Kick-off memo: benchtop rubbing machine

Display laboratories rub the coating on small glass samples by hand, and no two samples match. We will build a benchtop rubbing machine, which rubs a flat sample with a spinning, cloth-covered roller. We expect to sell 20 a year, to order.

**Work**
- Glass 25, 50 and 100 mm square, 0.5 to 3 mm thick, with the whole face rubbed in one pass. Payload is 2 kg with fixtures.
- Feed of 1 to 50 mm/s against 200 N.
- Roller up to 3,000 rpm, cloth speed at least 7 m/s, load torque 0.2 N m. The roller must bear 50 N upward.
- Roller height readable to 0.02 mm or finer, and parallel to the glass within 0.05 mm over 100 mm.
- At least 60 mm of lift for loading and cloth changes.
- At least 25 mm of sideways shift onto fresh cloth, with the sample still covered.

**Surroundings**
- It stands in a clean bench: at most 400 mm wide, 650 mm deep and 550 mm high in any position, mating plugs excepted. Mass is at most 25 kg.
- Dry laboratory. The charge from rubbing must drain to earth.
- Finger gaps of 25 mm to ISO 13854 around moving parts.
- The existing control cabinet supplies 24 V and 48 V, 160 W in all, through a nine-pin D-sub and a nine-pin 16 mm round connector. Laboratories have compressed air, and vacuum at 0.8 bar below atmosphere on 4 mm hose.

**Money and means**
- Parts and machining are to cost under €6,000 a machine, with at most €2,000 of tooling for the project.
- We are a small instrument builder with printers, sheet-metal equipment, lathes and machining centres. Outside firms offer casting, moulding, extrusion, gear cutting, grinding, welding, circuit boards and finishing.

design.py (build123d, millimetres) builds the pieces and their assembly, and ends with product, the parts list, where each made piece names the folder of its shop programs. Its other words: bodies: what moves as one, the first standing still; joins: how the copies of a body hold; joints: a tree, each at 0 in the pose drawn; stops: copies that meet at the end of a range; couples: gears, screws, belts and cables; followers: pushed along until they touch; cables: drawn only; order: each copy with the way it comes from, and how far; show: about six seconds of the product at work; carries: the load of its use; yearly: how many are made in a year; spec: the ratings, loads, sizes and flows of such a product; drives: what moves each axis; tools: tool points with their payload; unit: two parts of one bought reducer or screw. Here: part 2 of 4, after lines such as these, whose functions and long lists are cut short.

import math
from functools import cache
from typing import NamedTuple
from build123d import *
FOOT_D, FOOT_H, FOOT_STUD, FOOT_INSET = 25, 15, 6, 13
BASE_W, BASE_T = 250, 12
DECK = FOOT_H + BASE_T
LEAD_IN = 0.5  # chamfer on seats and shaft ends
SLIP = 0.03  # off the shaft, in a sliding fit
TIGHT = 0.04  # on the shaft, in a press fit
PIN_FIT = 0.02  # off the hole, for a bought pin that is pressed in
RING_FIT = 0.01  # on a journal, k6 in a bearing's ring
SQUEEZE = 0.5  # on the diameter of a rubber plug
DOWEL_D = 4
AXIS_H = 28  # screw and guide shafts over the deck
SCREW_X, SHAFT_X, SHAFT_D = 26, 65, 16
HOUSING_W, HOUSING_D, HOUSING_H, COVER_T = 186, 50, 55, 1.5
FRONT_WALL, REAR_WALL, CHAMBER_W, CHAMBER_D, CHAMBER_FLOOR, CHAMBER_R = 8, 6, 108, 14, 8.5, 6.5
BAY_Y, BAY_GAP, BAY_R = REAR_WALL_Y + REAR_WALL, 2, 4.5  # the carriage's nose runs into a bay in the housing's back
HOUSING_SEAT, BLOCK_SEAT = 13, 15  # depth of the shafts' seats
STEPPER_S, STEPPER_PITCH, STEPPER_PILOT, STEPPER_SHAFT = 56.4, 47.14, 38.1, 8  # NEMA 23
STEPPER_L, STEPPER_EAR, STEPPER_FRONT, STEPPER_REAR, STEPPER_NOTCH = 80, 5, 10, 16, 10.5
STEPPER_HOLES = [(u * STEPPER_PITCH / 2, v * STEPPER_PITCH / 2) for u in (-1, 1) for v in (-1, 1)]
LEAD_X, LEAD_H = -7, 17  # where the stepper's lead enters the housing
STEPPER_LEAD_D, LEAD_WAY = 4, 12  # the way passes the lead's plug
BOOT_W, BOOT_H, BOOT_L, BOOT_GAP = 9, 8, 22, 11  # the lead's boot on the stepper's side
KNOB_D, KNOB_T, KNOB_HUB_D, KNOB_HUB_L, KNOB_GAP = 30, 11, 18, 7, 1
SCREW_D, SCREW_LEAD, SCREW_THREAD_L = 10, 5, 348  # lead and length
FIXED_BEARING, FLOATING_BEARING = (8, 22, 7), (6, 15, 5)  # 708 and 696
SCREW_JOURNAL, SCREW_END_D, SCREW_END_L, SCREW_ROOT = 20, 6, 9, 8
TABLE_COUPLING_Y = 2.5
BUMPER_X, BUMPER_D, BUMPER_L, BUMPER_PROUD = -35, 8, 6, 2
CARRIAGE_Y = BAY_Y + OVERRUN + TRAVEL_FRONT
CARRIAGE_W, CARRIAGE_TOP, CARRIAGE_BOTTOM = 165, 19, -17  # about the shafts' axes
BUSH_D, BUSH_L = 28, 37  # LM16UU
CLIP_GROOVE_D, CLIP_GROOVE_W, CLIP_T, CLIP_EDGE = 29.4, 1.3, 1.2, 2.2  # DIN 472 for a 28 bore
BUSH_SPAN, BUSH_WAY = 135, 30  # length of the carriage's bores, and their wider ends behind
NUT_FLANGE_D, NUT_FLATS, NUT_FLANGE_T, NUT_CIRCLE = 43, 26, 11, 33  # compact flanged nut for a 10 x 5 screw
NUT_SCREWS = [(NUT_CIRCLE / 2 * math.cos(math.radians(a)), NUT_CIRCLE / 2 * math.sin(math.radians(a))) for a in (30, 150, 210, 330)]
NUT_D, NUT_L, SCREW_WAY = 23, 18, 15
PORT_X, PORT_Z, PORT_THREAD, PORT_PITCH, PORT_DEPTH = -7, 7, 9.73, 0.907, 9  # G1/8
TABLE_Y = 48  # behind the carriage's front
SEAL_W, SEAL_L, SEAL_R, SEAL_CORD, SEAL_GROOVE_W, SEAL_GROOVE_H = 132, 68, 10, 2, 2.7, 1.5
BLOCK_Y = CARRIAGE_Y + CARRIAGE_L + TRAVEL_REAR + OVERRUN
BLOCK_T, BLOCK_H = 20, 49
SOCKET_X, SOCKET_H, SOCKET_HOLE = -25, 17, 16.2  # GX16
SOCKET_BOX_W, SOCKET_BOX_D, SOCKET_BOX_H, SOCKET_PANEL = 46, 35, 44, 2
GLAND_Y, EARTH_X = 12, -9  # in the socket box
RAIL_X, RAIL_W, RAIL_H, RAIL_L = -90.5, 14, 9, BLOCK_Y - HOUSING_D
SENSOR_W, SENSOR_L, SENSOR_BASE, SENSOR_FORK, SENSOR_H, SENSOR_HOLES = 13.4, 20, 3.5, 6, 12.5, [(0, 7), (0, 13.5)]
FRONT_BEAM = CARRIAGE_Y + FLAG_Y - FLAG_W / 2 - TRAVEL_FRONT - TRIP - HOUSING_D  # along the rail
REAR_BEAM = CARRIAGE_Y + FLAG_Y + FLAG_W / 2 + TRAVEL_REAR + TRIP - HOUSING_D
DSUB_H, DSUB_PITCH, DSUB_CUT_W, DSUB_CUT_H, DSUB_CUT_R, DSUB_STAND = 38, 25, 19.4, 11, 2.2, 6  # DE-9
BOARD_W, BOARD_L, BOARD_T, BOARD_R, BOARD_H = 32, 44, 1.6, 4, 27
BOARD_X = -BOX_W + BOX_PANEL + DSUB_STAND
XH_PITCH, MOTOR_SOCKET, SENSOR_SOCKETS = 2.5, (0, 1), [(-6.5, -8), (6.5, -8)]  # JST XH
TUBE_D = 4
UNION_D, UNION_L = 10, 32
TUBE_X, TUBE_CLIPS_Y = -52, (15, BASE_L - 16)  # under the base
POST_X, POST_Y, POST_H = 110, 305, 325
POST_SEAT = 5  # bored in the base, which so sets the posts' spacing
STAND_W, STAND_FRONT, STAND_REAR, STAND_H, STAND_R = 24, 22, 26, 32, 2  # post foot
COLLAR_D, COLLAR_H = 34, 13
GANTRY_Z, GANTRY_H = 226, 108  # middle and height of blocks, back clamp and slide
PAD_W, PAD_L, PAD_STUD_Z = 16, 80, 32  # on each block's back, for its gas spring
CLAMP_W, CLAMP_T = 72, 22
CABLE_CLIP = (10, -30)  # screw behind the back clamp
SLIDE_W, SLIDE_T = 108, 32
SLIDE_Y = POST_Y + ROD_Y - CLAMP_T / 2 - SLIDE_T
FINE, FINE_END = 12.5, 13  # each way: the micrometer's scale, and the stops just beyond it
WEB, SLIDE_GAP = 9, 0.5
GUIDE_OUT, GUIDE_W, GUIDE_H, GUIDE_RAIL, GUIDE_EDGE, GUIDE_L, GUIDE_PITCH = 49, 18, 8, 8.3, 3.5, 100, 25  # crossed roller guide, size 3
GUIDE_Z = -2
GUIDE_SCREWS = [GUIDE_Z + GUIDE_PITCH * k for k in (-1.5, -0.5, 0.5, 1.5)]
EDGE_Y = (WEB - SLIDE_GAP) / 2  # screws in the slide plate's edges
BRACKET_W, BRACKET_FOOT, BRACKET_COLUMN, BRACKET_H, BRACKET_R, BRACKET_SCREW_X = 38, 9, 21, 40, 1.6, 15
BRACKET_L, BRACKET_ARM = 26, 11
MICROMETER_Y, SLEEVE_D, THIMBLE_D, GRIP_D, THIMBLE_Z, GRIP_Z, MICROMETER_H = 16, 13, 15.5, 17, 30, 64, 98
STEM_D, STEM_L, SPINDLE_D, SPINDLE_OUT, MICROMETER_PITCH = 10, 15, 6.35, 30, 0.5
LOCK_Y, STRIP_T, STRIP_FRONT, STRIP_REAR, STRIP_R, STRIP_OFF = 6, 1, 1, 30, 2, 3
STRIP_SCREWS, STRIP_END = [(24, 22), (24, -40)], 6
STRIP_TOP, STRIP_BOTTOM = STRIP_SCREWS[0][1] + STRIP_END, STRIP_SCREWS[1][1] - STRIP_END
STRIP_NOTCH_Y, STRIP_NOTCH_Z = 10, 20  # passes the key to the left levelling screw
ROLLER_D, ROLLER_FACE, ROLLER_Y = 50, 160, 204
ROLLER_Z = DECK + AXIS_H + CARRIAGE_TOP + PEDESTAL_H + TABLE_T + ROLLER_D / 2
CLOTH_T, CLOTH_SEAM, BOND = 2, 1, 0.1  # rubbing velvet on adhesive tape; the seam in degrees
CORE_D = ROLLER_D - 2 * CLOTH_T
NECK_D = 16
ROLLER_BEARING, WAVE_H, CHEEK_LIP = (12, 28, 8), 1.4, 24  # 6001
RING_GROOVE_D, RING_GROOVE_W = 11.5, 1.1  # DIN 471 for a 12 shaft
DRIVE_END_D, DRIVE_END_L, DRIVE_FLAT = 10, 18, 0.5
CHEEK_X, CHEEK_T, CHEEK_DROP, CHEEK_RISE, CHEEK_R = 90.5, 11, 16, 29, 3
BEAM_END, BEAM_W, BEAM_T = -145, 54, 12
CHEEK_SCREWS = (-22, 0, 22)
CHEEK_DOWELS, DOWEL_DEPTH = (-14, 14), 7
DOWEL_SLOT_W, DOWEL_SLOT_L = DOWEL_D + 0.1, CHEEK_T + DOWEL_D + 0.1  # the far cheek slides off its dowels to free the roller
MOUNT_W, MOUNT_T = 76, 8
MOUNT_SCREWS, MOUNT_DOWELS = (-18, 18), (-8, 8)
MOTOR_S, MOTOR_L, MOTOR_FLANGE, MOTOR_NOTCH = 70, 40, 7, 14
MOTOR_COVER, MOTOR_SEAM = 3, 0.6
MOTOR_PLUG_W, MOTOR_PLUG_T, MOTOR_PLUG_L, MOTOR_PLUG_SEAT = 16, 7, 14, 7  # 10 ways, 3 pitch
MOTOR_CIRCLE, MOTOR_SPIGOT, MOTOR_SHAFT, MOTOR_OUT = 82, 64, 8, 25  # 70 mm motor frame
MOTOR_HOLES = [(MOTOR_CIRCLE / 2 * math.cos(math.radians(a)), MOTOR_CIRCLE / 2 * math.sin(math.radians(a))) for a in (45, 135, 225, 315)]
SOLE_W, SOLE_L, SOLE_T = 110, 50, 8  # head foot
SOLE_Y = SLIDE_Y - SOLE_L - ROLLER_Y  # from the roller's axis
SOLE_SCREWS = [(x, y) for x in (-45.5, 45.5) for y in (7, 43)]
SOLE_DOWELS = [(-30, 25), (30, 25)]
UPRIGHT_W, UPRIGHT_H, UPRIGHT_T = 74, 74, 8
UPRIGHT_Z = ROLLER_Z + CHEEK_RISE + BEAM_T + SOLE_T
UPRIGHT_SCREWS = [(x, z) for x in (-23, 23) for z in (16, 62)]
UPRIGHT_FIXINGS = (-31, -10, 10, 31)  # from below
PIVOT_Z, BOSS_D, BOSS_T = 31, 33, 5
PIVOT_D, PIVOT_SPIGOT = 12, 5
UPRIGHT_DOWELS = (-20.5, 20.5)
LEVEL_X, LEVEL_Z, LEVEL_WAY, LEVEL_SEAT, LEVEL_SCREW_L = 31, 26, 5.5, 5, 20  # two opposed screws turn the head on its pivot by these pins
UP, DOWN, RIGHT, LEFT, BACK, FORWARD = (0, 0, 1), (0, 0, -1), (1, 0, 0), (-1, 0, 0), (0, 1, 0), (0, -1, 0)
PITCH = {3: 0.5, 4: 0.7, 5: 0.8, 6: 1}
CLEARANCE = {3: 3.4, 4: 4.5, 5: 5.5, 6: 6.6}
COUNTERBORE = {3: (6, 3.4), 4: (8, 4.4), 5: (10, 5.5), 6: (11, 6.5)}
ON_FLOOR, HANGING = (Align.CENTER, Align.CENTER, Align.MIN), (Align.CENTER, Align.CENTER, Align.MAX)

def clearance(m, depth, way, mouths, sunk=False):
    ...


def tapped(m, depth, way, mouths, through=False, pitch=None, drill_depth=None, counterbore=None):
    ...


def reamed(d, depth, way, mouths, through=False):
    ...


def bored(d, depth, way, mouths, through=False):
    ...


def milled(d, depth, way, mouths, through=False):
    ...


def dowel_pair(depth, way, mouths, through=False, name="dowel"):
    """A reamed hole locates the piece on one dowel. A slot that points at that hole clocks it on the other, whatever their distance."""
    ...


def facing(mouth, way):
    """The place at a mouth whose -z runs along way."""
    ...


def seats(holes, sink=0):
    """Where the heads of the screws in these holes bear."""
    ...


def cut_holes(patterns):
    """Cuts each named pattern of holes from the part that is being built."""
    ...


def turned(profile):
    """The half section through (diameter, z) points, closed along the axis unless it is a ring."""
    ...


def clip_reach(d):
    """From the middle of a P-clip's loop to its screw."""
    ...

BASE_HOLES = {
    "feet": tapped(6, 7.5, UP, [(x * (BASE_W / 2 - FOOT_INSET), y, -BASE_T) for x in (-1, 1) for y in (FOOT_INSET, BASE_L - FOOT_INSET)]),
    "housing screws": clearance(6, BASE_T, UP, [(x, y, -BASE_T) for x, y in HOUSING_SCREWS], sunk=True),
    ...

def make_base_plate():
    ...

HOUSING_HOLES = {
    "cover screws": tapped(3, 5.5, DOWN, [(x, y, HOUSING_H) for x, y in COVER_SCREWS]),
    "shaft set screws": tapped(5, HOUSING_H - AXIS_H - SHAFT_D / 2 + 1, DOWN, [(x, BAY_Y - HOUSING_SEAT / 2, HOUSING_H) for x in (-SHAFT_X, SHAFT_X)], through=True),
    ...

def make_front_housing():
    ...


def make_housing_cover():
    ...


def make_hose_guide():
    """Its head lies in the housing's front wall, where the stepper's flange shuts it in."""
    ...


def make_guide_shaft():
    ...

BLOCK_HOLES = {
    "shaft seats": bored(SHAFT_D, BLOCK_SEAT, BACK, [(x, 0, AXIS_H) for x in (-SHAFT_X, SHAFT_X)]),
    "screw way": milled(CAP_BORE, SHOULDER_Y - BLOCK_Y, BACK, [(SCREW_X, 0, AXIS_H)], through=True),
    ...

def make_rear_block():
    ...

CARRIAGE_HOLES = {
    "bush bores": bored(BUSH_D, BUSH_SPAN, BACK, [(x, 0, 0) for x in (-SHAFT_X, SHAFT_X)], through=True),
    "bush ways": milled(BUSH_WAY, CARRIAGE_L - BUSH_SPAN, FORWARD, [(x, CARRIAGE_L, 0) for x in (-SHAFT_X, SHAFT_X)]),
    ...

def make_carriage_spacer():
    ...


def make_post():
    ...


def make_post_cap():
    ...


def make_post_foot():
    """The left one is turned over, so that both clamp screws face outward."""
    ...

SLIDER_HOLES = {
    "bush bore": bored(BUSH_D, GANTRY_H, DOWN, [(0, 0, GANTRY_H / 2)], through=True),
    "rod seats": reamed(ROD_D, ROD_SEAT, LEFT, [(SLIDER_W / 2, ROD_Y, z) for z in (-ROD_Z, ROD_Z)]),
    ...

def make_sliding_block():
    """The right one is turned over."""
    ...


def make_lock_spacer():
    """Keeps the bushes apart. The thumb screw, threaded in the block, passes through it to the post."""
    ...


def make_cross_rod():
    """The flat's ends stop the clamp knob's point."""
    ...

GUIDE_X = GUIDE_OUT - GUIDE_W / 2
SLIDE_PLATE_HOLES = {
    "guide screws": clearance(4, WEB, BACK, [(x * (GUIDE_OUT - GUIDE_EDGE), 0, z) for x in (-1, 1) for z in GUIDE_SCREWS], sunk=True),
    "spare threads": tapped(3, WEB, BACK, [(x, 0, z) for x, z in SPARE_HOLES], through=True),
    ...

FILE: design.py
def make_slide_plate():
    """The moving half. The head's 30 N alone keep the micrometer, rated 39 N, on its anvil; the lock screw holds against more."""
    with BuildPart() as plate:
        with BuildSketch():
            Rectangle(SLIDE_W, WEB + GUIDE_H, align=(Align.CENTER, Align.MIN))
            with Locations((0, WEB)):  # beds of the outer rails
                Rectangle(2 * GUIDE_OUT, GUIDE_H, align=(Align.CENTER, Align.MIN), mode=Mode.SUBTRACT)
            with Locations((0, WEB - SLIDE_GAP)):
                Rectangle(2 * GUIDE_X, GUIDE_H, align=(Align.CENTER, Align.MIN), mode=Mode.SUBTRACT)
        extrude(amount=GANTRY_H / 2, both=True)
        cut_holes(SLIDE_PLATE_HOLES)
    return plate.part


BRACKET_OUTLINE = [(-BRACKET_W / 2, 0), (BRACKET_W / 2, 0), (BRACKET_W / 2, BRACKET_FOOT), (BRACKET_COLUMN / 2, BRACKET_FOOT), (BRACKET_COLUMN / 2, BRACKET_H),
                   (-BRACKET_COLUMN / 2, BRACKET_H), (-BRACKET_COLUMN / 2, BRACKET_FOOT), (-BRACKET_W / 2, BRACKET_FOOT)]
BRACKET_HOLES = {
    "stem": reamed(STEM_D, BRACKET_ARM, DOWN, [(0, MICROMETER_Y, BRACKET_H)], through=True),
    "screws": clearance(3, BRACKET_FOOT, UP, [(x, EDGE_Y, 0) for x in (-BRACKET_SCREW_X, BRACKET_SCREW_X)]),
}


def make_micrometer_bracket():
    with BuildPart() as bracket:
        with BuildSketch(Plane.XZ) as front:
            Polygon(*BRACKET_OUTLINE, align=None)
            fillet(front.vertices().group_by(Axis.Y)[1].sort_by(Axis.X)[1:3], BRACKET_R)
        extrude(amount=-2 * EDGE_Y)
        with BuildSketch(Plane.XY.offset(BRACKET_H)):
            Rectangle(BRACKET_COLUMN, BRACKET_L, align=(Align.CENTER, Align.MIN))
        extrude(amount=-BRACKET_ARM)
        cut_holes(BRACKET_HOLES)
    return bracket.part


LOCK_SLOT_L = 2 * FINE_END + CLEARANCE[3] + 1


def make_lock_strip():
    with BuildPart() as strip:
        with BuildSketch(Plane.YZ) as outline:
            Polygon((STRIP_FRONT, STRIP_BOTTOM), (STRIP_REAR, STRIP_BOTTOM), (STRIP_REAR, STRIP_TOP), (STRIP_NOTCH_Y, STRIP_TOP), (STRIP_NOTCH_Y, STRIP_NOTCH_Z),
                    (STRIP_FRONT, STRIP_NOTCH_Z), align=None)
            fillet(outline.vertices(), STRIP_R)
            with Locations(*STRIP_SCREWS):
                Circle(CLEARANCE[4] / 2, mode=Mode.SUBTRACT)
            with Locations((LOCK_Y, 0)):
                SlotOverall(LOCK_SLOT_L, CLEARANCE[3], rotation=90, mode=Mode.SUBTRACT)
        extrude(amount=-STRIP_T)
    return strip.part


# ================================================================ made pieces: roller head
UPRIGHT_HOLES = {
    "slide screws": clearance(4, UPRIGHT_T, BACK, [(x, -UPRIGHT_T, z) for x, z in UPRIGHT_SCREWS], sunk=True),
    "pivot": reamed(PIVOT_D, UPRIGHT_T, BACK, [(0, -UPRIGHT_T, PIVOT_Z)], through=True),
    "levelling pins": reamed(DOWEL_D - PIN_FIT, LEVEL_SEAT, FORWARD, [(x, 0, GANTRY_Z + LEVEL_Z - UPRIGHT_Z) for x in (-LEVEL_X, LEVEL_X)]),
    "foot screws": tapped(3, 8.5, UP, [(x, -UPRIGHT_T / 2, 0) for x in UPRIGHT_FIXINGS]),
    "foot dowels": reamed(DOWEL_D - PIN_FIT, 6, UP, [(x, -UPRIGHT_T / 2, 0) for x in UPRIGHT_DOWELS]),
}


def make_head_upright():
    with BuildPart() as upright:
        with BuildSketch(Plane.XZ):
            Rectangle(UPRIGHT_W, UPRIGHT_H, align=(Align.CENTER, Align.MIN))
        extrude(amount=UPRIGHT_T)
        cut_holes(UPRIGHT_HOLES)
    return upright.part


PIVOT_PROFILE = [(PIVOT_D - SLIP - 2 * LEAD_IN, -UPRIGHT_T - PIVOT_SPIGOT), (PIVOT_D - SLIP, LEAD_IN - UPRIGHT_T - PIVOT_SPIGOT), (PIVOT_D - SLIP, 1 - UPRIGHT_T),
                 (PIVOT_D + TIGHT, 1.2 - UPRIGHT_T), (PIVOT_D + TIGHT, 0), (BOSS_D, 0), (BOSS_D, BOSS_T - LEAD_IN), (BOSS_D - 2 * LEAD_IN, BOSS_T)]


def make_pivot_boss():
    """Pressed into the upright; its spigot turns in the slide plate while the roller is levelled."""
    with BuildPart() as boss:
        revolve(turned([(0, -UPRIGHT_T - PIVOT_SPIGOT), *PIVOT_PROFILE, (0, BOSS_T)]), Axis.Z)
    return boss.part


SOLE_HOLES = {
    "beam screws": clearance(4, SOLE_T, DOWN, [(x, y, SOLE_T) for x, y in SOLE_SCREWS], sunk=True),
    "upright screws": clearance(3, SOLE_T, UP, [(x, SOLE_L - UPRIGHT_T / 2, 0) for x in UPRIGHT_FIXINGS], sunk=True),
    **dowel_pair(4.5, UP, [(x, y, 0) for x, y in SOLE_DOWELS]),
    **dowel_pair(4.5, DOWN, [(x, SOLE_L - UPRIGHT_T / 2, SOLE_T) for x in UPRIGHT_DOWELS], name="upright dowel"),
}


def make_head_foot():
    with BuildPart() as foot:
        with BuildSketch():
            Rectangle(SOLE_W, SOLE_L, align=(Align.CENTER, Align.MIN))
        extrude(amount=SOLE_T)
        cut_holes(SOLE_HOLES)
    return foot.part


CHEEK_MIDDLE = CHEEK_X + CHEEK_T / 2
BEAM_L = CHEEK_X + CHEEK_T - BEAM_END
BEAM_HOLES = {
    "cheek screws": clearance(4, BEAM_T, DOWN, [(x, y, BEAM_T) for x in (-CHEEK_MIDDLE, CHEEK_MIDDLE) for y in CHEEK_SCREWS], sunk=True),
    "foot screws": tapped(4, BEAM_T, DOWN, [(x, SOLE_Y + y, BEAM_T) for x, y in SOLE_SCREWS], through=True),
    "foot dowels": reamed(DOWEL_D - PIN_FIT, 6, DOWN, [(x, SOLE_Y + y, BEAM_T) for x, y in SOLE_DOWELS]),
    "cheek dowels": reamed(DOWEL_D - PIN_FIT, 6, UP, [(x, y, 0) for x in (-CHEEK_MIDDLE, CHEEK_MIDDLE) for y in CHEEK_DOWELS]),
    "motor plate screws": tapped(4, 10, RIGHT, [(BEAM_END, y, BEAM_T / 2) for y in MOUNT_SCREWS]),
    "motor plate dowels": reamed(DOWEL_D - PIN_FIT, 6, RIGHT, [(BEAM_END, y, BEAM_T / 2) for y in MOUNT_DOWELS]),
}


def make_roller_beam():
    with BuildPart() as beam:
        with BuildSketch(), Locations((BEAM_END, 0)):
            Rectangle(BEAM_L, BEAM_W, align=(Align.MIN, Align.CENTER))
        extrude(amount=BEAM_T)
        cut_holes(BEAM_HOLES)
    return beam.part


def cheek_holes(seat, lip):
    return {
        "bearing seat": bored(ROLLER_BEARING[1], seat, RIGHT, [(0, 0, 0)]),
        "lip": milled(lip, CHEEK_T - seat, LEFT, [(CHEEK_T, 0, 0)], through=True),
        "beam screws": tapped(4, 10, DOWN, [(CHEEK_T / 2, y, CHEEK_RISE) for y in CHEEK_SCREWS]),
    }


# The wave washer presses both bearings against the drive cheek's lip. With the far cheek off and one coupling screw eased, the roller draws out with its bearings on.
DRIVE_CHEEK_HOLES = cheek_holes(ROLLER_BEARING[2], CHEEK_LIP) | dowel_pair(DOWEL_DEPTH, DOWN, [(CHEEK_T / 2, y, CHEEK_RISE) for y in CHEEK_DOWELS])
FAR_CHEEK_HOLES = cheek_holes(ROLLER_BEARING[2] + WAVE_H, CHEEK_LIP - 2)


def cheek(holes):
    """Its inner face lies on x = 0, about the roller's axis."""
    with BuildPart() as side:
        with BuildSketch(Plane.YZ) as outline:
            with Locations((0, CHEEK_RISE)):
                Rectangle(BEAM_W, CHEEK_RISE + CHEEK_DROP, align=(Align.CENTER, Align.MAX))
            fillet(outline.vertices().group_by(Axis.Y)[0], CHEEK_R)
        extrude(amount=CHEEK_T)
        cut_holes(holes)
    return side.part


def make_drive_cheek():
    return cheek(DRIVE_CHEEK_HOLES)


def make_far_cheek():
    with BuildPart() as side:
        add(cheek(FAR_CHEEK_HOLES))
        with BuildSketch(Plane.XY.offset(CHEEK_RISE)), Locations(*[(0, y) for y in CHEEK_DOWELS]):
            SlotOverall(DOWEL_SLOT_L, DOWEL_SLOT_W)
        extrude(amount=-DOWEL_DEPTH, mode=Mode.SUBTRACT)
    return side.part


MOUNT_HOLES = {
    "motor spigot": bored(MOTOR_SPIGOT, MOUNT_T, RIGHT, [(-MOUNT_T, 0, 0)], through=True),
    "motor screws": tapped(5, MOUNT_T, RIGHT, [(-MOUNT_T, y, z) for y, z in MOTOR_HOLES], through=True),
    "beam screws": clearance(4, MOUNT_T, RIGHT, [(-MOUNT_T, y, CHEEK_RISE + BEAM_T / 2) for y in MOUNT_SCREWS], sunk=True),
    **dowel_pair(MOUNT_T, RIGHT, [(-MOUNT_T, y, CHEEK_RISE + BEAM_T / 2) for y in MOUNT_DOWELS], through=True),
}


def make_motor_plate():
    with BuildPart() as plate:
        with BuildSketch(Plane.YZ), Locations((0, -MOUNT_W / 2)):
            Rectangle(MOUNT_W, MOUNT_W / 2 + CHEEK_RISE + BEAM_T, align=(Align.CENTER, Align.MIN))
        extrude(amount=-MOUNT_T)
        cut_holes(MOUNT_HOLES)
    return plate.part


JOURNAL_D, JOURNAL_END = ROLLER_BEARING[0] + RING_FIT, CHEEK_X + ROLLER_BEARING[2]
DRIVE_END_X = CHEEK_X + CHEEK_T + 1
FLAT_X = DRIVE_END_X + 2
CORE_STEPS = [(CORE_D - BOND, ROLLER_FACE / 2), (NECK_D, CHEEK_X)]  # diameter and outer end of each step
CORE_FAR_STEPS = [*CORE_STEPS, (JOURNAL_D, JOURNAL_END)]
CORE_DRIVE_STEPS = [*CORE_STEPS, (JOURNAL_D, DRIVE_END_X), (DRIVE_END_D - SLIP, DRIVE_END_X + DRIVE_END_L)]


def stepped(steps):
    """Half a shaft's outline from its middle outward, with a lead-in on each step."""
    points = []
    for (d, end), start in zip(steps, [0] + [end for _, end in steps]):
        points += [(d, start), (d, end - LEAD_IN), (d - 2 * LEAD_IN, end)]
    return points[1:]


def make_roller_core():
    """Along z, with the drive end at +z."""
    with BuildPart() as core:
        far, drive = [(d, -z) for d, z in stepped(CORE_FAR_STEPS)][::-1], stepped(CORE_DRIVE_STEPS)
        revolve(turned([(0, far[0][1]), *far, *drive, (0, drive[-1][1])]), Axis.Z)
        with BuildSketch(Plane.XY.offset(JOURNAL_END)):
            Circle(ROLLER_BEARING[0])
            Circle(RING_GROOVE_D / 2, mode=Mode.SUBTRACT)
        extrude(amount=RING_GROOVE_W, mode=Mode.SUBTRACT)
        with BuildSketch(Plane.XY.offset(FLAT_X)), Locations((0, DRIVE_END_D / 2 - DRIVE_FLAT)):
            Rectangle(DRIVE_END_D, DRIVE_END_D, align=(Align.CENTER, Align.MIN))
        extrude(amount=DRIVE_END_L, mode=Mode.SUBTRACT)
    return core.part


def make_roller_cover():
    """The cloth, wrapped once round from its edge on +x."""
    with BuildPart() as cover:
        with BuildSketch(Plane.XZ), Locations((CORE_D / 2, 0)):
            Rectangle(CLOTH_T, ROLLER_FACE, align=(Align.MIN, Align.CENTER))
        revolve(axis=Axis.Z, revolution_arc=360 - CLOTH_SEAM)
    return cover.part


# ================================================================ bought: fasteners
CAP_HEAD = {3: (5.5, 2.5), 4: (7, 3), 5: (8.5, 4), 6: (10, 5)}  # ISO 4762: head and key
BUTTON_HEAD = {3: (5.7, 1.65, 2), 4: (7.6, 2.2, 2.5)}  # ISO 7380: head, height and key


def hexagon(across_flats, z):
    with BuildSketch(Plane.XY.offset(z)) as shape:
        RegularPolygon(across_flats / 2, 6, major_radius=False)
    return shape.sketch


def shank(m, length):
    tip = min(0.12 * m, 0.6)
    return [(0, -length), (m - 2 * tip, -length), (m, tip - length), (m, 0)]


@cache
def cap_screw(m, length):
    head, key = CAP_HEAD[m]
    with BuildPart() as screw:
        revolve(turned([*shank(m, length), (head, 0), (head, 0.9 * m), (0.9 * head, m), (0, m)]), Axis.Z)
        extrude(hexagon(key, m), amount=-0.55 * m, mode=Mode.SUBTRACT)
    return screw.part


@cache
def button_screw(m, length):
    head, high, key = BUTTON_HEAD[m]
    with BuildPart() as screw:
        with BuildSketch(Plane.XZ):
            with BuildLine():
                Polyline((0.25 * head, high), (0, high), *[(d / 2, z) for d, z in shank(m, length)], (head / 2, 0), (head / 2, 0.15 * high))
                RadiusArc((head / 2, 0.15 * high), (0.25 * head, high), -0.6 * head)
            make_face()
        revolve(axis=Axis.Z)
        extrude(hexagon(key, high), amount=-0.65 * high, mode=Mode.SUBTRACT)
    return screw.part


@cache
def set_screw(m, length):
    with BuildPart() as screw:
        revolve(turned([*shank(m, length), (0, 0)]), Axis.Z)
        extrude(hexagon(m / 2, 0), amount=-0.39 * length, mode=Mode.SUBTRACT)
    return screw.part


@cache
def dowel(d, length):
    with BuildPart() as pin:
        Cylinder(d / 2, length, align=ON_FLOOR)
        chamfer(pin.edges().filter_by(GeomType.CIRCLE), 0.1 * d)
    return pin.part


def pull_dowel(d, length):
    with BuildPart() as pin:
        add(dowel(d, length))
        Cylinder(2, 6, align=ON_FLOOR, mode=Mode.SUBTRACT)  # M4, to draw it by
    return pin.part


def knurled(d, teeth):
    """The section of a straight knurl, just inside that diameter."""
    with BuildSketch() as section:
        Polygon(*[Vector(d / 2 - (0.25 if k % 2 else 0.05), 0).rotate(Axis.Z, 180 * k / teeth) for k in range(2 * teeth)], align=None)
    return section.sketch


@cache
def thumb_screw(m, length, head, disc, high, teeth):
    with BuildPart() as screw:
        with BuildSketch(Plane.XY.offset(high)):
            add(knurled(head, teeth))
        extrude(amount=-disc)
        revolve(turned([*shank(m, length), (2 * m, 0), (2 * m, high - disc), (0, high - disc)]), Axis.Z)
    return screw.part


def slotted_nut(d, m, high, bearing_face):
    with BuildPart() as nut:
        revolve(turned([(m, 0), (bearing_face, 0), (d, (d - bearing_face) / 2), (d, high), (m, high)]), Axis.Z)
        with BuildSketch(Plane.XY.offset(high)), PolarLocations(d / 2, 4):
            Rectangle(2, 2)
        extrude(amount=-high / 2, mode=Mode.SUBTRACT)
    return nut.part


@cache
def bore_circlip():
    lug, back, hole, gap = 4.8, 2.9, 2, 5.4
    outer = CLIP_GROOVE_D / 2
    reach, across = outer - lug + hole, gap / 2 + hole
    turn = math.asin(across / reach)
    with BuildPart() as ring:
        with BuildSketch() as flat:
            Circle(outer + back)
            with Locations((0, -0.2 * back)):  # the ring thins toward its lugs
                Circle(outer - 0.8 * back, mode=Mode.SUBTRACT)
            with Locations(Rot(0, 0, math.degrees(turn))), Locations((-gap / 4, -outer)):
                Rectangle(2 * hole + gap / 2, 2 * lug)
            mirror(about=Plane.YZ)
            Circle(outer, mode=Mode.INTERSECT)
            Rectangle(gap, 2 * outer, align=(Align.CENTER, Align.MAX), mode=Mode.SUBTRACT)
            fillet(flat.vertices(), 0.2 * back)
            with Locations(*[(side * across, -reach * math.cos(turn)) for side in (-1, 1)]):
                Circle(hole / 2, mode=Mode.SUBTRACT)
        extrude(amount=CLIP_T)
    return ring.part


def shaft_circlip(groove, t, lug, back, hole, wide, gap):
    inner, across = groove / 2, (gap + wide) / 2
    with BuildPart() as ring:
        with BuildSketch():
            with Locations((0, 0.2 * back)):
                Circle(inner + 0.8 * back)
            with Locations((-across, -0.6 * inner), (across, -0.6 * inner)):
                Rectangle(wide, inner + lug, align=(Align.CENTER, Align.MAX))
            Circle(inner + lug, mode=Mode.INTERSECT)
            Circle(inner, mode=Mode.SUBTRACT)
            Rectangle(gap, inner + 2 * lug, align=(Align.CENTER, Align.MAX), mode=Mode.SUBTRACT)
            down = math.sqrt((inner + lug - hole) ** 2 - across**2)
            with Locations((-across, -down), (across, -down)):
                Circle(hole / 2, mode=Mode.SUBTRACT)
        extrude(amount=t)
    return ring.part


def wave_washer():
    outside, inside, t = 27.6, 23, 0.3
    wave = (WAVE_H - t) / 2
    rims = [Edge.make_spline([(d / 2 * math.cos(a), d / 2 * math.sin(a), wave + wave * math.cos(3 * a)) for a in (math.radians(10 * i) for i in range(36))], periodic=True)
            for d in (inside, outside)]
    with BuildPart() as washer:
        extrude(Face.make_surface_from_curves(*rims), amount=t, dir=UP)
    return washer.part


# ================================================================ bought: bearings, guides and drives
def tube(outside, inside, length, edge=0):
    with BuildPart() as ring:
        with BuildSketch():
            Circle(outside / 2)
            Circle(inside / 2, mode=Mode.SUBTRACT)
        extrude(amount=length)
        if edge:
            chamfer(ring.edges().filter_by(GeomType.CIRCLE).group_by(SortBy.RADIUS)[-1], edge)
    return ring.part


def ball_track(bore, outside, width, play=0):
    with BuildPart() as track, Locations((0, 0, width / 2)):
        Torus((bore + outside) / 4, 0.15 * (outside - bore) + play)
    return track.part


@cache
def inner_ring(bore, outside, width):
    """With the row of balls, as one ring."""
    with BuildPart() as ring:
        add([tube(bore + 0.32 * (outside - bore), bore, width), ball_track(bore, outside, width)])
    return ring.part


@cache
def outer_ring(bore, outside, width):
    """With the seals."""
    with BuildPart() as ring:
        add(tube(outside, bore + 0.32 * (outside - bore) + 0.1, width, 0.3))
        add(ball_track(bore, outside, width, 0.02), mode=Mode.SUBTRACT)
    return ring.part


@cache
def ball_bush():
    span, groove, root, seal = 26.5, 1.6, 27, 23.2
    with BuildPart() as bush:
        add(tube(BUSH_D, SHAFT_D + 0.02, BUSH_L, LEAD_IN))
        with Locations((0, 0, (BUSH_L - span) / 2), (0, 0, (BUSH_L + span) / 2 - groove)):
            add(tube(BUSH_D + 1, root, groove), mode=Mode.SUBTRACT)
        with Locations((0, 0, 0), (0, 0, BUSH_L)):  # the seals lie a little inside the sleeve
            Cylinder(seal / 2, 1.6, mode=Mode.SUBTRACT)
    return bush.part


def ball_screw():
    """The shoulder for the floating bearing lies on z = 0, and that for the fixed pair at the thread's far end."""
    journal, seat, end = FIXED_BEARING[0], -FLOATING_BEARING[2], SCREW_THREAD_L
    tip, tail = seat - SCREW_END_L, end + SCREW_JOURNAL
    with BuildPart() as screw:
        revolve(turned([(0, tip), (SCREW_END_D - 1, tip), (SCREW_END_D, tip + 0.5), (SCREW_END_D, seat - 0.8), (5.7, seat - 0.8), (5.7, seat), (SCREW_END_D, seat), (SCREW_END_D, 0),
                        (SCREW_ROOT, 0), (SCREW_D, 1), (SCREW_D, end), (journal, end), (journal, tail - 0.5), (journal - 1, tail), (0, tail)]), Axis.Z)
        with Locations((0, SCREW_END_D / 2 - DRIVE_FLAT, tip)):
            Box(SCREW_END_D, SCREW_END_D, SCREW_END_L - 1.5, align=(Align.CENTER, Align.MIN, Align.MIN), mode=Mode.SUBTRACT)
    return screw.part


NUT_HOLES = {"screws": clearance(4, NUT_FLANGE_T, UP, [(x, y, 0) for x, y in NUT_SCREWS], sunk=True)}


def ball_nut():
    with BuildPart() as nut:
        with BuildSketch():
            Circle(NUT_FLANGE_D / 2)
            Rectangle(NUT_FLANGE_D, NUT_FLATS, mode=Mode.INTERSECT)
        extrude(amount=NUT_FLANGE_T)
        Cylinder((NUT_D - SLIP) / 2, NUT_FLANGE_T + NUT_L, align=ON_FLOOR)
        chamfer(nut.edges().group_by(Axis.Z)[-1], LEAD_IN)
        Hole(SCREW_D / 2)
        Cylinder(7, 2, mode=Mode.SUBTRACT)  # wiper
        cut_holes(NUT_HOLES)
    return nut.part


def notched_square(side, notch, inside_r, z):
    """A motor's section, with room for a screw's head in each corner."""
    with BuildSketch(Plane.XY.offset(z)) as section:
        Rectangle(side, side - 2 * notch)
        Rectangle(side - 2 * notch, side)
        fillet(section.vertices().sort_by_distance((0, 0, 0))[:4], inside_r)
        chamfer(section.vertices().sort_by_distance((0, 0, 0))[-8:], 1.5)
    return section.sketch


def stepper_caps():
    """The flange's face lies on z = 0, and the body below."""
    with BuildPart() as caps:
        with BuildSketch():
            RectangleRounded(STEPPER_S, STEPPER_S, 3)
            with Locations(*STEPPER_HOLES):
                Circle(CLEARANCE[4] / 2, mode=Mode.SUBTRACT)
        extrude(amount=-STEPPER_EAR)
        extrude(notched_square(STEPPER_S, STEPPER_NOTCH, 4, -STEPPER_EAR), amount=STEPPER_EAR - STEPPER_FRONT)
        extrude(notched_square(STEPPER_S, STEPPER_NOTCH, 4, -STEPPER_L), amount=STEPPER_REAR)
        Cylinder(STEPPER_PILOT / 2, 1.6, align=ON_FLOOR)
        Hole(STEPPER_SHAFT / 2 + 0.03)
        with Locations((0, 0, -STEPPER_L)):
            Cylinder(11, 2, mode=Mode.SUBTRACT)  # the rear bearing's recess
            with PolarLocations(22.5, 4, 20):  # tie screws
                add(tube(6, 4.6, 1), mode=Mode.SUBTRACT)
    return caps.part


def stepper_stator():
    with BuildPart() as stator:
        extrude(notched_square(STEPPER_S, STEPPER_NOTCH, 4, -STEPPER_FRONT), amount=STEPPER_FRONT + STEPPER_REAR - STEPPER_L)
        Hole(STEPPER_SHAFT / 2 + 0.03)
        with BuildSketch(Plane.XY.offset(-BOOT_GAP)), Locations((LEAD_X - SCREW_X + 1, AXIS_H - LEAD_H)):  # the lead's boot
            RectangleRounded(BOOT_W, BOOT_H, 2)
        extrude(amount=-BOOT_L)
    return stator.part


def d_shaft(d, start, end, flats):
    with BuildPart() as shaft:
        with Locations((0, 0, start)):
            Cylinder((d - SLIP) / 2, end - start, align=ON_FLOOR)
        chamfer(shaft.edges().filter_by(GeomType.CIRCLE), LEAD_IN)
        with Locations(*[(0, DRIVE_FLAT - d / 2, z) for z in flats]):
            Box(d, d, 32, align=(Align.CENTER, Align.MAX, Align.CENTER), mode=Mode.SUBTRACT)
    return shaft.part


MOTOR_SIDE = facing((MOTOR_S / 2, 0, -MOTOR_L / 2), LEFT)


def plug_section(grow=0):
    """Of the roller motor's plug, with the rib that keys it."""
    with BuildSketch() as section:
        Rectangle(MOTOR_PLUG_T + grow, MOTOR_PLUG_W + grow)
        with Locations((MOTOR_PLUG_T / 2, 0)):
            Rectangle(2, 3)
    return section.sketch


def roller_motor_plug():
    with BuildPart() as plug:
        extrude(plug_section(TIGHT), amount=MOTOR_PLUG_L)
        chamfer(plug.edges().group_by(Axis.Z)[0], 0.3)
    return plug.part


def roller_motor_case():
    with BuildPart() as case:
        with BuildSketch():
            RectangleRounded(MOTOR_S, MOTOR_S, 4)
            with Locations(*MOTOR_HOLES):
                Circle(CLEARANCE[5] / 2, mode=Mode.SUBTRACT)
        extrude(amount=-MOTOR_FLANGE)
        extrude(notched_square(MOTOR_S, MOTOR_NOTCH, 6, -MOTOR_FLANGE), amount=MOTOR_FLANGE + MOTOR_SEAM + MOTOR_COVER - MOTOR_L)
        extrude(notched_square(MOTOR_S - 2 * MOTOR_SEAM, MOTOR_NOTCH, 6, MOTOR_COVER - MOTOR_L), amount=MOTOR_SEAM)
        extrude(notched_square(MOTOR_S, MOTOR_NOTCH, 6, -MOTOR_L), amount=MOTOR_COVER)  # rear cover
        chamfer(case.faces().sort_by(Axis.Z)[0].edges(), 1)
        Cylinder((MOTOR_SPIGOT - SLIP) / 2, 2, align=ON_FLOOR)
        with Locations((0, 0, 2)):
            Cylinder(MOTOR_SHAFT / 2 + 0.03, MOTOR_L - 2, align=HANGING, mode=Mode.SUBTRACT)
        with BuildSketch(Plane(MOTOR_SIDE)):  # its socket
            RectangleRounded(MOTOR_PLUG_T + 4, MOTOR_PLUG_W + 3, 1)
            add(plug_section(), mode=Mode.SUBTRACT)
        extrude(amount=MOTOR_PLUG_SEAT)
    return case.part


def clamp_screw_seats(d, bore, heights, m):
    """Screws that pass across a slit at +y, with their heads at +x."""
    return [facing((0.8 * m, (d + bore) / 4, z), LEFT) for z in heights]


def cut_clamp(d, bore, start, length, m):
    """A slit from the bore outward, and the screw hole across it."""
    with Locations((0, 0, start)):
        Box(1, d, length, align=(Align.CENTER, Align.MIN, Align.MIN), mode=Mode.SUBTRACT)
    with Locations(*clamp_screw_seats(d, bore, [start + length / 2], m)):
        Cylinder(COUNTERBORE[m][0] / 2, d, align=ON_FLOOR, mode=Mode.SUBTRACT)
        Cylinder(CLEARANCE[m] / 2, 0.8 * m, align=HANGING, mode=Mode.SUBTRACT)
        Cylinder(m / 2, d, align=HANGING, mode=Mode.SUBTRACT)


def clamp_threads(places, m, length):
    return [{"male": False, "d": m, "pitch": PITCH[m], "from": list((p * Pos(0, 0, -0.8 * m - 0.5)).position), "to": list((p * Pos(0, 0, -length)).position)} for p in places]


def coupling_seats(c):
    return clamp_screw_seats(c.d, max(c.bores), [c.hub / 2, c.length - c.hub / 2], c.screw)


def coupling(c):
    with BuildPart() as body:
        add(tube(c.d - 5, max(c.bores) + 1, c.length - 2 * c.hub).moved(Pos(0, 0, c.hub)))  # disc packs
        add(tube(c.d, max(c.bores) + 1, c.middle, 0.3).moved(Pos(0, 0, c.hub + c.gap)))
        for bore, start in zip(c.bores, (0, c.length - c.hub)):
            add(tube(c.d, bore, c.hub, 0.3).moved(Pos(0, 0, start)))
            cut_clamp(c.d, max(c.bores), start, c.hub, c.screw)
    return body.part


COLLAR_SEAT = clamp_screw_seats(COLLAR_D, SHAFT_D, [COLLAR_H / 2], 5)


def clamp_collar():
    with BuildPart() as collar:
        add(tube(COLLAR_D, SHAFT_D, COLLAR_H, LEAD_IN))
        cut_clamp(COLLAR_D, SHAFT_D, 0, COLLAR_H, 5)
    return collar.part


def guide_rail(side, rollers=False):
    """One of a pair about x = 0, on its side of the crossed rollers; the inner rail carries them in their cage."""
    race = 3 * math.sqrt(2) / 2
    with BuildPart() as rail:
        with BuildSketch():
            with Locations((side * (GUIDE_W - GUIDE_RAIL) / 2, 0)):
                Rectangle(GUIDE_RAIL, GUIDE_H)
            RegularPolygon(race + 0.02, 4, mode=Mode.SUBTRACT)
        extrude(amount=GUIDE_L / 2, both=True)
        if rollers:
            with BuildSketch():
                with Locations((side * 0.04, 0)):
                    RegularPolygon(race + 0.02, 4)
                Rectangle(0.4, GUIDE_H - 1)
            extrude(amount=GUIDE_L / 2 - FINE, both=True)
        with Locations(*[facing((side * (GUIDE_W / 2 - GUIDE_EDGE), 0, z - GUIDE_Z), BACK) for z in GUIDE_SCREWS]):
            Cylinder(2, GUIDE_H, mode=Mode.SUBTRACT)
    return rail.part


def guide_threads(side):
    x = side * (GUIDE_W / 2 - GUIDE_EDGE)
    return [{"male": False, "d": 4, "pitch": PITCH[4], "from": [x, -GUIDE_H / 2, z - GUIDE_Z], "to": [x, GUIDE_H / 2, z - GUIDE_Z]} for z in GUIDE_SCREWS]


GAS_ROD, GAS_ROD_L, GAS_TUBE, GAS_TUBE_L = 4, 110, 12, 118  # the pair gives 50 to 62 N against the gantry's 59
GAS_BALL, GAS_RISE, GAS_SOCKET, GAS_END, GAS_STUD = 6, 7, 10, 12, 7


def gas_spring_stud():
    """It seats on z = 0, with its M4 thread below."""
    with BuildPart() as stud:
        revolve(turned([*shank(4, GAS_STUD), (GAS_BALL / 2, 0), (GAS_BALL / 2, GAS_RISE), (0, GAS_RISE)]), Axis.Z)
        extrude(hexagon(7, 0), amount=2.5)
        with Locations((0, 0, GAS_RISE)):
            Sphere(GAS_BALL / 2)
    return stud.part


def gas_spring_half(d, length, bore=0):
    """The tube or the rod, along x from its ball socket."""
    along = Plane.YZ.shift_origin((0, 0, GAS_RISE))
    with BuildPart() as half:
        with Locations((0, 0, GAS_RISE - 0.3 * GAS_BALL)):
            Cylinder(GAS_SOCKET / 2, GAS_BALL, align=ON_FLOOR)
        fillet(half.edges().group_by(Axis.Z)[-1], 1)
        with BuildSketch(along.offset(GAS_END)):
            Circle(GAS_BALL / 2)
        extrude(amount=0.4 * GAS_SOCKET - GAS_END)
        with BuildSketch(along.offset(GAS_END)):
            Circle(d / 2)
        extrude(amount=length)
        chamfer(half.edges().group_by(Axis.X)[-1], LEAD_IN)
        if bore:
            with BuildSketch(along.offset(GAS_END + GAS_BALL)):
                Circle(bore / 2)
            extrude(amount=length, mode=Mode.SUBTRACT)
        with Locations((0, 0, GAS_RISE)):
            Sphere(GAS_BALL / 2 + 0.05, mode=Mode.SUBTRACT)
    return half.part


SLEEVE_L, SPINDLE_THREAD, TICK = 50, 7, 0.2


def micrometer_sleeve():
    """The shoulder lies on z = 0, and the stem below."""
    with BuildPart() as sleeve:
        revolve(turned([(SPINDLE_D + SLIP, -STEM_L), (STEM_D, -STEM_L), (STEM_D, -BRACKET_ARM), (STEM_D - SLIP, -BRACKET_ARM), (STEM_D - SLIP, 0),
                        (SLEEVE_D, 0), (SLEEVE_D, SLEEVE_L), (SPINDLE_THREAD, SLEEVE_L), (SPINDLE_THREAD, -4), (SPINDLE_D + SLIP, -4)]), Axis.Z)
        with Locations((0, -SLEEVE_D / 2, THIMBLE_Z)):  # datum line and millimetre ticks
            Box(TICK, 2 * TICK, 2 * FINE + 1, mode=Mode.SUBTRACT)
            with Locations(*[(1, 0, k - FINE) for k in range(round(2 * FINE) + 1)]):
                Box(2, 4 * TICK, TICK, mode=Mode.SUBTRACT)
    return sleeve.part

def micrometer_thimble():
    with BuildPart() as thimble:
        revolve(turned([(0, -SPINDLE_OUT), (SPINDLE_D, -SPINDLE_OUT), (SPINDLE_D, 10), (SPINDLE_THREAD, 10), (SPINDLE_THREAD, GRIP_Z), (SLEEVE_D + 0.2, GRIP_Z),
                        (SLEEVE_D + 0.2, THIMBLE_Z), (SLEEVE_D + 1, THIMBLE_Z), (THIMBLE_D, THIMBLE_Z + 5), (THIMBLE_D, GRIP_Z), (GRIP_D, GRIP_Z + 1),
                        (GRIP_D, MICROMETER_H - 2), (GRIP_D - 2, MICROMETER_H - 1), (8, MICROMETER_H - 1), (8, MICROMETER_H), (0, MICROMETER_H)]), Axis.Z)
        with BuildSketch(Plane.XY.offset(GRIP_Z + 1)):  # knurl
            Circle(GRIP_D)
            add(knurled(GRIP_D, 20), mode=Mode.SUBTRACT)
        extrude(amount=MICROMETER_H - GRIP_Z, mode=Mode.SUBTRACT)
        with BuildSketch(Plane.XY.offset(THIMBLE_Z)), PolarLocations(THIMBLE_D / 2, 50, -90):  # hundredths
            Rectangle(1.7, TICK)
        extrude(amount=2.5, mode=Mode.SUBTRACT)
    return thimble.part


# ================================================================ bought: feet, fittings and electrics
def foot_stud():
    with BuildPart() as stud:
        revolve(turned([(0, -2), (FOOT_D - 2, -2), (FOOT_D - 2, 0), (6, 0), (6, FOOT_STUD - 0.6), (4.8, FOOT_STUD), (0, FOOT_STUD)]), Axis.Z)
    return stud.part


def foot_rubber():
    with BuildPart() as foot:
        Cone(FOOT_D / 2 - 2, FOOT_D / 2, FOOT_H, align=HANGING)
        fillet(foot.edges().group_by(Axis.Z)[0], 1.5)
        Cylinder(FOOT_D / 2 - 1, 2, align=HANGING, mode=Mode.SUBTRACT)
    return foot.part


def bumper():
    with BuildPart() as plug:
        Cylinder(BUMPER_D / 2, BUMPER_L, align=HANGING)
        fillet(plug.edges().filter_by(GeomType.CIRCLE), 1)
    return plug.part


def lead_bush():
    """Split along one side, to close round the lead; its flange lies on z = 0."""
    outside = LEAD_WAY + SQUEEZE
    with BuildPart() as bush:
        revolve(turned([(STEPPER_LEAD_D, -FRONT_WALL), (outside - 2, -FRONT_WALL), (outside, 1 - FRONT_WALL), (outside, 0), (15, 0), (15, 1.5), (STEPPER_LEAD_D, 1.5)]), Axis.Z)
        Box(0.2, outside, 3 * FRONT_WALL, align=(Align.CENTER, Align.MIN, Align.CENTER), mode=Mode.SUBTRACT)
    return bush.part


def table_seal():
    """The O-ring as it lies on the floor of its groove, before the table squeezes it."""
    with BuildPart() as seal:
        with BuildSketch():
            RectangleRounded(SEAL_W + SEAL_CORD, SEAL_L + SEAL_CORD, SEAL_R + SEAL_CORD / 2)
            RectangleRounded(SEAL_W - SEAL_CORD, SEAL_L - SEAL_CORD, SEAL_R - SEAL_CORD / 2, mode=Mode.SUBTRACT)
        extrude(amount=SEAL_CORD)
        fillet(seal.edges().filter_by(Axis.Z, reverse=True), 0.495 * SEAL_CORD)
    return seal.part


FITTING_H = 13


def fitting_body():
    with BuildPart() as body:
        revolve(turned([(3, -6), (PORT_THREAD - 1, -6), (PORT_THREAD, -5.5), (PORT_THREAD, 0), (11.8, 0), (11.8, FITTING_H - 0.6), (10.6, FITTING_H), (TUBE_D + 2, FITTING_H),
                        (TUBE_D + 2, FITTING_H - 6), (TUBE_D + 0.2, FITTING_H - 6), (TUBE_D + 0.2, 2), (3, 2)]), Axis.Z)
        with BuildSketch():
            RegularPolygon(13 / 2, 6, major_radius=False)
            Circle(4, mode=Mode.SUBTRACT)
        extrude(amount=5)
    return body.part


def fitting_collar():
    with BuildPart() as collar:
        revolve(turned([(TUBE_D + 0.2, FITTING_H - 4.5), (TUBE_D + 1.9, FITTING_H - 4.5), (TUBE_D + 1.9, FITTING_H + 1), (11.5, FITTING_H + 1), (11.5, FITTING_H + 3),
                        (TUBE_D + 0.2, FITTING_H + 3)]), Axis.Z)
    return collar.part


def tube_union():
    with BuildPart() as union:
        half = [(UNION_D, 13), (6, 13), (6, 14), (9, 14), (9, UNION_L / 2), (TUBE_D + 0.2, UNION_L / 2), (TUBE_D + 0.2, 1), (3, 1)]
        revolve(turned([*half, *[(d, -z) for d, z in half[::-1]]]), Axis.Z)
    return union.part


CLIP_BAND = 1.2


@cache
def p_clip(d):
    """The lower leg lies on z = 0; the cable runs along y above x = 0, and the screw is at +x."""
    r, bend, end = (d + CLIP_BAND) / 2, 1 + CLIP_BAND / 2, clip_reach(d) + 5
    loop, leg = r + CLIP_BAND / 2, 1.5 * CLIP_BAND + 0.2
    fall = math.degrees(math.asin((loop - leg - bend) / (r + bend)))
    knee = (r + bend) * math.cos(math.radians(fall))
    with BuildPart() as band:
        with BuildLine(Plane.XZ) as path:
            Line((end, CLIP_BAND / 2), (0, CLIP_BAND / 2))
            CenterArc((0, loop), r, -90, -270 - fall)
            CenterArc((knee, leg + bend), bend, 180 - fall, 90 + fall)
            Line((knee, leg), (end, leg))
        with BuildSketch(Plane((end, 0, CLIP_BAND / 2), x_dir=BACK, z_dir=LEFT)):
            Rectangle(10, CLIP_BAND)
        sweep(path=path.line)
        with Locations((clip_reach(d), 0)):
            Cylinder(2.2, 10, mode=Mode.SUBTRACT)
        fillet(band.edges().filter_by(Axis.Z).group_by(Axis.X)[-1], 4)
    return band.part


def slot_sensor():
    """Its beam crosses the slot above the origin."""
    with BuildPart() as sensor:
        with BuildSketch():
            with Locations((0, -SENSOR_FORK / 2)):
                Rectangle(SENSOR_W, SENSOR_L, align=(Align.CENTER, Align.MIN))
            with Locations(*SENSOR_HOLES):
                Circle(3.2 / 2, mode=Mode.SUBTRACT)
        extrude(amount=SENSOR_BASE)
        with BuildSketch():
            Rectangle(SENSOR_W, SENSOR_FORK)
            Rectangle(SENSOR_FORK, SENSOR_FORK, mode=Mode.SUBTRACT)
        extrude(amount=SENSOR_H)
    return sensor.part


JACK_THREAD, JACK_PITCH, DSUB_PIN_PITCH, DSUB_ROWS = 2.85, 0.635, 2.77, 2.84  # 4-40 UNC


def d_sub():
    """Its flange's face lies on z = 0, the shell above and the board below."""
    with BuildPart() as plug:
        with BuildSketch():
            RectangleRounded(30.8, 12.5, 1)
            with GridLocations(DSUB_PITCH, 0, 2, 1):
                Circle(JACK_THREAD / 2, mode=Mode.SUBTRACT)
        extrude(amount=-DSUB_STAND)
        with BuildSketch() as shell:
            Trapezoid(18.4, 9.2, 80)
            fillet(shell.vertices(), 2.6)
            offset(amount=-0.45, mode=Mode.SUBTRACT)
        extrude(amount=6)
        with BuildSketch():
            for count, y in ((5, -DSUB_ROWS / 2), (4, DSUB_ROWS / 2)):
                with Locations((0, y)), GridLocations(DSUB_PIN_PITCH, 0, count, 1):
                    Circle(0.5)
        extrude(amount=5)
    return plug.part


def jack_screw():
    with BuildPart() as screw:
        extrude(hexagon(4.75, 0), amount=5)
        revolve(turned([*shank(JACK_THREAD, 6.5), (0, 0)]), Axis.Z)
        with Locations((0, 0, 5)):
            Cylinder(JACK_THREAD / 2, 4, align=HANGING, mode=Mode.SUBTRACT)
    return screw.part


XH_DEPTH, XH_H, XH_WALL, XH_FLOOR, XH_PLUG_H = 5.75, 7, 0.8, 2, 7.7


@cache
def xh_socket(ways):
    w = (ways - 1) * XH_PITCH + 4.9
    with BuildPart() as socket:
        Box(w, XH_DEPTH, XH_H, align=ON_FLOOR)
        with Locations((0, 0, XH_FLOOR)):
            Box(w - 2 * XH_WALL, XH_DEPTH - 2 * XH_WALL, XH_H, align=ON_FLOOR, mode=Mode.SUBTRACT)
            with Locations((0, XH_DEPTH / 2)), GridLocations((ways - 1) * XH_PITCH, 0, 2, 1):  # keyways
                Box(1.5, 3 * XH_WALL, XH_H, align=ON_FLOOR, mode=Mode.SUBTRACT)
    return socket.part


@cache
def xh_plug(ways):
    w = (ways - 1) * XH_PITCH + 4.9 - 2 * XH_WALL + 2 * TIGHT
    with BuildPart() as plug:
        with Locations((0, 0, XH_FLOOR)):
            Box(w, XH_DEPTH - 2 * XH_WALL, XH_PLUG_H, align=ON_FLOOR)
            with Locations((0, XH_DEPTH / 2 - XH_WALL)), GridLocations((ways - 1) * XH_PITCH, 0, 2, 1):  # keys
                Box(1.2, 1.4, 5, align=ON_FLOOR)
        with Locations((0, 0, XH_FLOOR + XH_PLUG_H)), GridLocations(XH_PITCH, 0, ways, 1):
            Box(1.8, 2.4, 2, align=HANGING, mode=Mode.SUBTRACT)
    return plug.part


GX_PINS, GX_TAILS = 3.8, 12  # radius of the ring of pins, and their reach behind the panel


def gx_socket():
    """GX16: the panel's back lies on its flange at z = 0, and the plug comes from +z."""
    with BuildPart() as socket:
        revolve(turned([(0, -7.5), (16, -7.5), (16, -2.5), (19, -2.5), (19, 0), (16, 0), (16, 11.1), (15.2, 11.5), (13.2, 11.5), (13.2, 1), (0, 1)]), Axis.Z)
        with Locations((0, 6.6, 1)):  # keyway
            Box(2.2, 1.2, 11, align=ON_FLOOR, mode=Mode.SUBTRACT)
        with BuildSketch(Plane.XY.offset(-GX_TAILS)):
            Circle(0.5)
            with PolarLocations(GX_PINS, 8):
                Circle(0.5)
        extrude(amount=21.5)
    return socket.part


def gx_nut():
    with BuildPart() as nut:
        extrude(hexagon(18, SOCKET_PANEL), amount=2)
        Hole(8)
    return nut.part


LUG_D, LUG_T, LUG_BARREL, LUG_NECK, LUG_L, WASHER_T = 8, 0.75, 3.3, 6.2, 11, 0.5  # earth terminal


def ring_terminal():
    """The ring lies on z = 0, and the wire leaves along x."""
    with BuildPart() as lug:
        with BuildSketch():
            Circle(LUG_D / 2)
            Rectangle(LUG_NECK + 0.6, 0.85 * LUG_BARREL, align=(Align.MIN, Align.CENTER))
            Circle(4.3 / 2, mode=Mode.SUBTRACT)
        extrude(amount=LUG_T)
        with BuildSketch(Plane.YZ.offset(LUG_NECK)), Locations((0, LUG_BARREL / 2)):
            Circle(LUG_BARREL / 2)
            Circle(LUG_BARREL / 2 - LUG_T, mode=Mode.SUBTRACT)
        extrude(amount=LUG_L - LUG_NECK)
    return lug.part


GLAND_H = 19


def cable_gland():
    with BuildPart() as gland:
        revolve(turned([(0, -8), (11, -8), (12, -7.5), (12, 0), (12, 15), (15, 15), (11, GLAND_H), (0, GLAND_H)]), Axis.Z)
        extrude(hexagon(15, 0), amount=4)
        extrude(hexagon(15, 8), amount=7)
        Hole(3)
    return gland.part


# ================================================================ places
AXIS_Z = DECK + AXIS_H
ALONG_Y, ALONG_X, TO_FRONT, TO_LEFT = Rot(-90, 0, 0), Rot(0, 90, 0), Rot(90, 0, 0), Rot(0, -90, 0)
BASE_AT = Pos(0, 0, DECK)
BLOCK_AT = Pos(0, BLOCK_Y, DECK)
CARRIAGE_AT = Pos(0, CARRIAGE_Y, AXIS_Z)
TABLE_AT = CARRIAGE_AT * Pos(0, TABLE_Y, CARRIAGE_TOP)
RAIL_AT = Pos(RAIL_X, HOUSING_D, DECK)
SENSORS_AT = [RAIL_AT * Pos(0, FRONT_BEAM, RAIL_H), RAIL_AT * Pos(0, REAR_BEAM, RAIL_H) * Rot(0, 0, 180)]
BOX_AT = Pos(-HOUSING_W / 2, 0, DECK)
BOARD_AT = BOX_AT * Plane((BOARD_X, HOUSING_D / 2, BOARD_H), x_dir=BACK, z_dir=RIGHT).location
DSUB_AT = BOARD_AT * Pos(0, DSUB_H - BOARD_H, -DSUB_STAND) * Rot(0, 180, 0)
SOCKET_BOX_AT = BLOCK_AT * Pos(SOCKET_X, BLOCK_T, 0)
SOCKET_AT = SOCKET_BOX_AT * Pos(0, SOCKET_BOX_D - SOCKET_PANEL, SOCKET_H) * ALONG_Y
EARTH_AT = SOCKET_BOX_AT * Pos(EARTH_X, 0, SOCKET_H) * ALONG_Y
POSTS_AT = [Pos(x, POST_Y, DECK - POST_SEAT) for x in (-POST_X, POST_X)]
STANDS_AT = [Pos(-POST_X, POST_Y, DECK + STAND_H) * Rot(0, 180, 0), Pos(POST_X, POST_Y, DECK)]
GAS_RODS_AT, GAS_TUBES_AT = [[Plane((x, POST_Y + STAND_REAR, z), x_dir=way, z_dir=BACK).location for x in (-POST_X, POST_X)]
                             for z, way in ((DECK + STAND_H / 2, UP), (GANTRY_Z - PAD_STUD_Z, DOWN))]
COLLARS_AT = [Pos(x, POST_Y, GANTRY_Z - GANTRY_H / 2 - COLLAR_H) * Rot(0, 0, turn) for x, turn in ((-POST_X, 90), (POST_X, 90))]
SLIDERS_AT = [Pos(-POST_X, POST_Y, GANTRY_Z), Pos(POST_X, POST_Y, GANTRY_Z) * Rot(0, 180, 0)]
SLIDE_AT = Pos(0, SLIDE_Y, GANTRY_Z)
CLAMP_AT = SLIDE_AT * Pos(0, SLIDE_T, 0)
GUIDES_AT = [SLIDE_AT * Rot(0, turn, 0) * Pos(GUIDE_X, WEB + GUIDE_H / 2, way * GUIDE_Z) for turn, way in ((180, -1), (0, 1))]
BRACKET_AT = SLIDE_AT * Pos(0, 0, GANTRY_H / 2)
MICROMETER_AT = BRACKET_AT * Pos(0, MICROMETER_Y, BRACKET_H)
UPRIGHT_AT = Pos(0, SLIDE_Y, UPRIGHT_Z)
ROLLER_AT = Pos(0, ROLLER_Y, ROLLER_Z)
BEAM_AT = ROLLER_AT * Pos(0, 0, CHEEK_RISE)
SOLE_AT = BEAM_AT * Pos(0, SOLE_Y, BEAM_T)
MOUNT_AT = ROLLER_AT * Pos(BEAM_END, 0, 0)
DRIVE_CHEEK_AT = ROLLER_AT * Rot(0, 0, 180) * Pos(CHEEK_X, 0, 0)
MOTOR_AT = MOUNT_AT * Plane((-MOUNT_T, 0, 0), x_dir=BACK, z_dir=RIGHT).location
ROLLER_COUPLING_AT = ROLLER_AT * Plane((BEAM_END + 3, 0, 0), x_dir=FORWARD, z_dir=RIGHT).location


def on_screw(y):
    """On the ball screw's axis, with +z toward the rear."""
    return Pos(SCREW_X, y, AXIS_Z) * ALONG_Y


def on_roller(x):
    return ROLLER_AT * Pos(x, 0, 0) * ALONG_X


def bush_places(mouths, way, length):
    """For each bore, a place at both of its ends with +z pointing in."""
    return [facing(mouth, way) * end for mouth in mouths for end in (Rot(180, 0, 0), Pos(0, 0, -length))]


def tips(holes, gap, length):
    """Where set screws of that length sit when their tips lie gap below the mouths."""
    return seats(holes, gap - length)


TABLE_COUPLING_AT = on_screw(TABLE_COUPLING_Y) * Rot(0, 0, -90)
KNOB_AT = Pos(SCREW_X, -STEPPER_L - KNOB_GAP, AXIS_Z) * TO_FRONT
CARRIAGE_ENDS = [CARRIAGE_AT * end for end in bush_places(CARRIAGE_HOLES["bush bores"].mouths, BACK, BUSH_SPAN)]
SLIDER_ENDS = [Pos(x, POST_Y, GANTRY_Z) * end for x in (-POST_X, POST_X) for end in bush_places(SLIDER_HOLES["bush bore"].mouths, DOWN, GANTRY_H)]
PORT_AT = CARRIAGE_AT * Pos(PORT_X, 0, PORT_Z) * TO_FRONT
MOTOR_CABLE_D = 6
TUBE_CLIP_AT, UNION_CLIP_AT = [BASE_AT * Pos(TUBE_X, y, -BASE_T) * Rot(0, 180, 0) for y in TUBE_CLIPS_Y]
UNION_AT = UNION_CLIP_AT * Pos(0, 0, CLIP_BAND + UNION_D / 2) * ALONG_Y
CABLE_CLIP_AT = CLAMP_AT * Pos(CABLE_CLIP[0] - clip_reach(MOTOR_CABLE_D), CLAMP_T, CABLE_CLIP[1]) * ALONG_Y
CLIP_LEGS = 2 * CLIP_BAND + 0.2

if __name__ == "__main__":
    shaft, post, rod, stand, cap, slider = make_guide_shaft(), make_post(), make_cross_rod(), make_post_foot(), make_post_cap(), make_sliding_block()
    carriage_spacer, lock_spacer = make_carriage_spacer(), make_lock_spacer()
    gas_stud, gas_rod, gas_tube = gas_spring_stud(), gas_spring_half(GAS_ROD, GAS_ROD_L), gas_spring_half(GAS_TUBE, GAS_TUBE_L, GAS_ROD + 0.1)
    stud, rubber, buffer, sensor, jack, collar = foot_stud(), foot_rubber(), bumper(), slot_sensor(), jack_screw(), clamp_collar()
    inner_rail, outer_rail = guide_rail(-1, rollers=True), guide_rail(1)
    assembly = Compound(children=[
        BASE_AT * make_base_plate(),  # Base plate-1
        *[BASE_AT * Pos(*mouth) * stud for mouth in BASE_HOLES["feet"].mouths],  # Foot stud
        *[BASE_AT * Pos(*mouth) * rubber for mouth in BASE_HOLES["feet"].mouths],  # Foot rubber
        *[BASE_AT * Pos(*mouth) * dowel(DOWEL_D, 20) for mouth in BASE_HOLES["dowels"].mouths],  # Base dowel
        BASE_AT * make_front_housing(),  # Front housing-1
        *[BASE_AT * seat * cap_screw(6, 14) for seat in seats(BASE_HOLES["housing screws"])],  # Housing screw
        BASE_AT * Pos(PORT_X, 0, AXIS_H + PORT_Z) * ALONG_Y * make_hose_guide(),  # Hose guide-1
        BASE_AT * Pos(LEAD_X, FRONT_WALL, LEAD_H) * ALONG_Y * lead_bush(),  # Lead bush-1
        BASE_AT * Pos(0, 0, HOUSING_H) * make_housing_cover(),  # Housing cover-1
        *[BASE_AT * seat * button_screw(3, 6) for seat in seats(HOUSING_HOLES["cover screws"], -COVER_T)],  # Cover screw
        BLOCK_AT * make_rear_block(),  # Rear block-1
        *[BASE_AT * seat * cap_screw(6, 16) for seat in seats(BASE_HOLES["rear block screws"])],  # Rear block screw
        *[at * seat * buffer for at, holes in ((BASE_AT, HOUSING_HOLES), (BLOCK_AT, BLOCK_HOLES)) for seat in seats(holes["bumper seat"], -BUMPER_PROUD)],  # Bumper
        *[Pos(x, BAY_Y - HOUSING_SEAT, AXIS_Z) * ALONG_Y * shaft for x in (-SHAFT_X, SHAFT_X)],  # Guide shaft
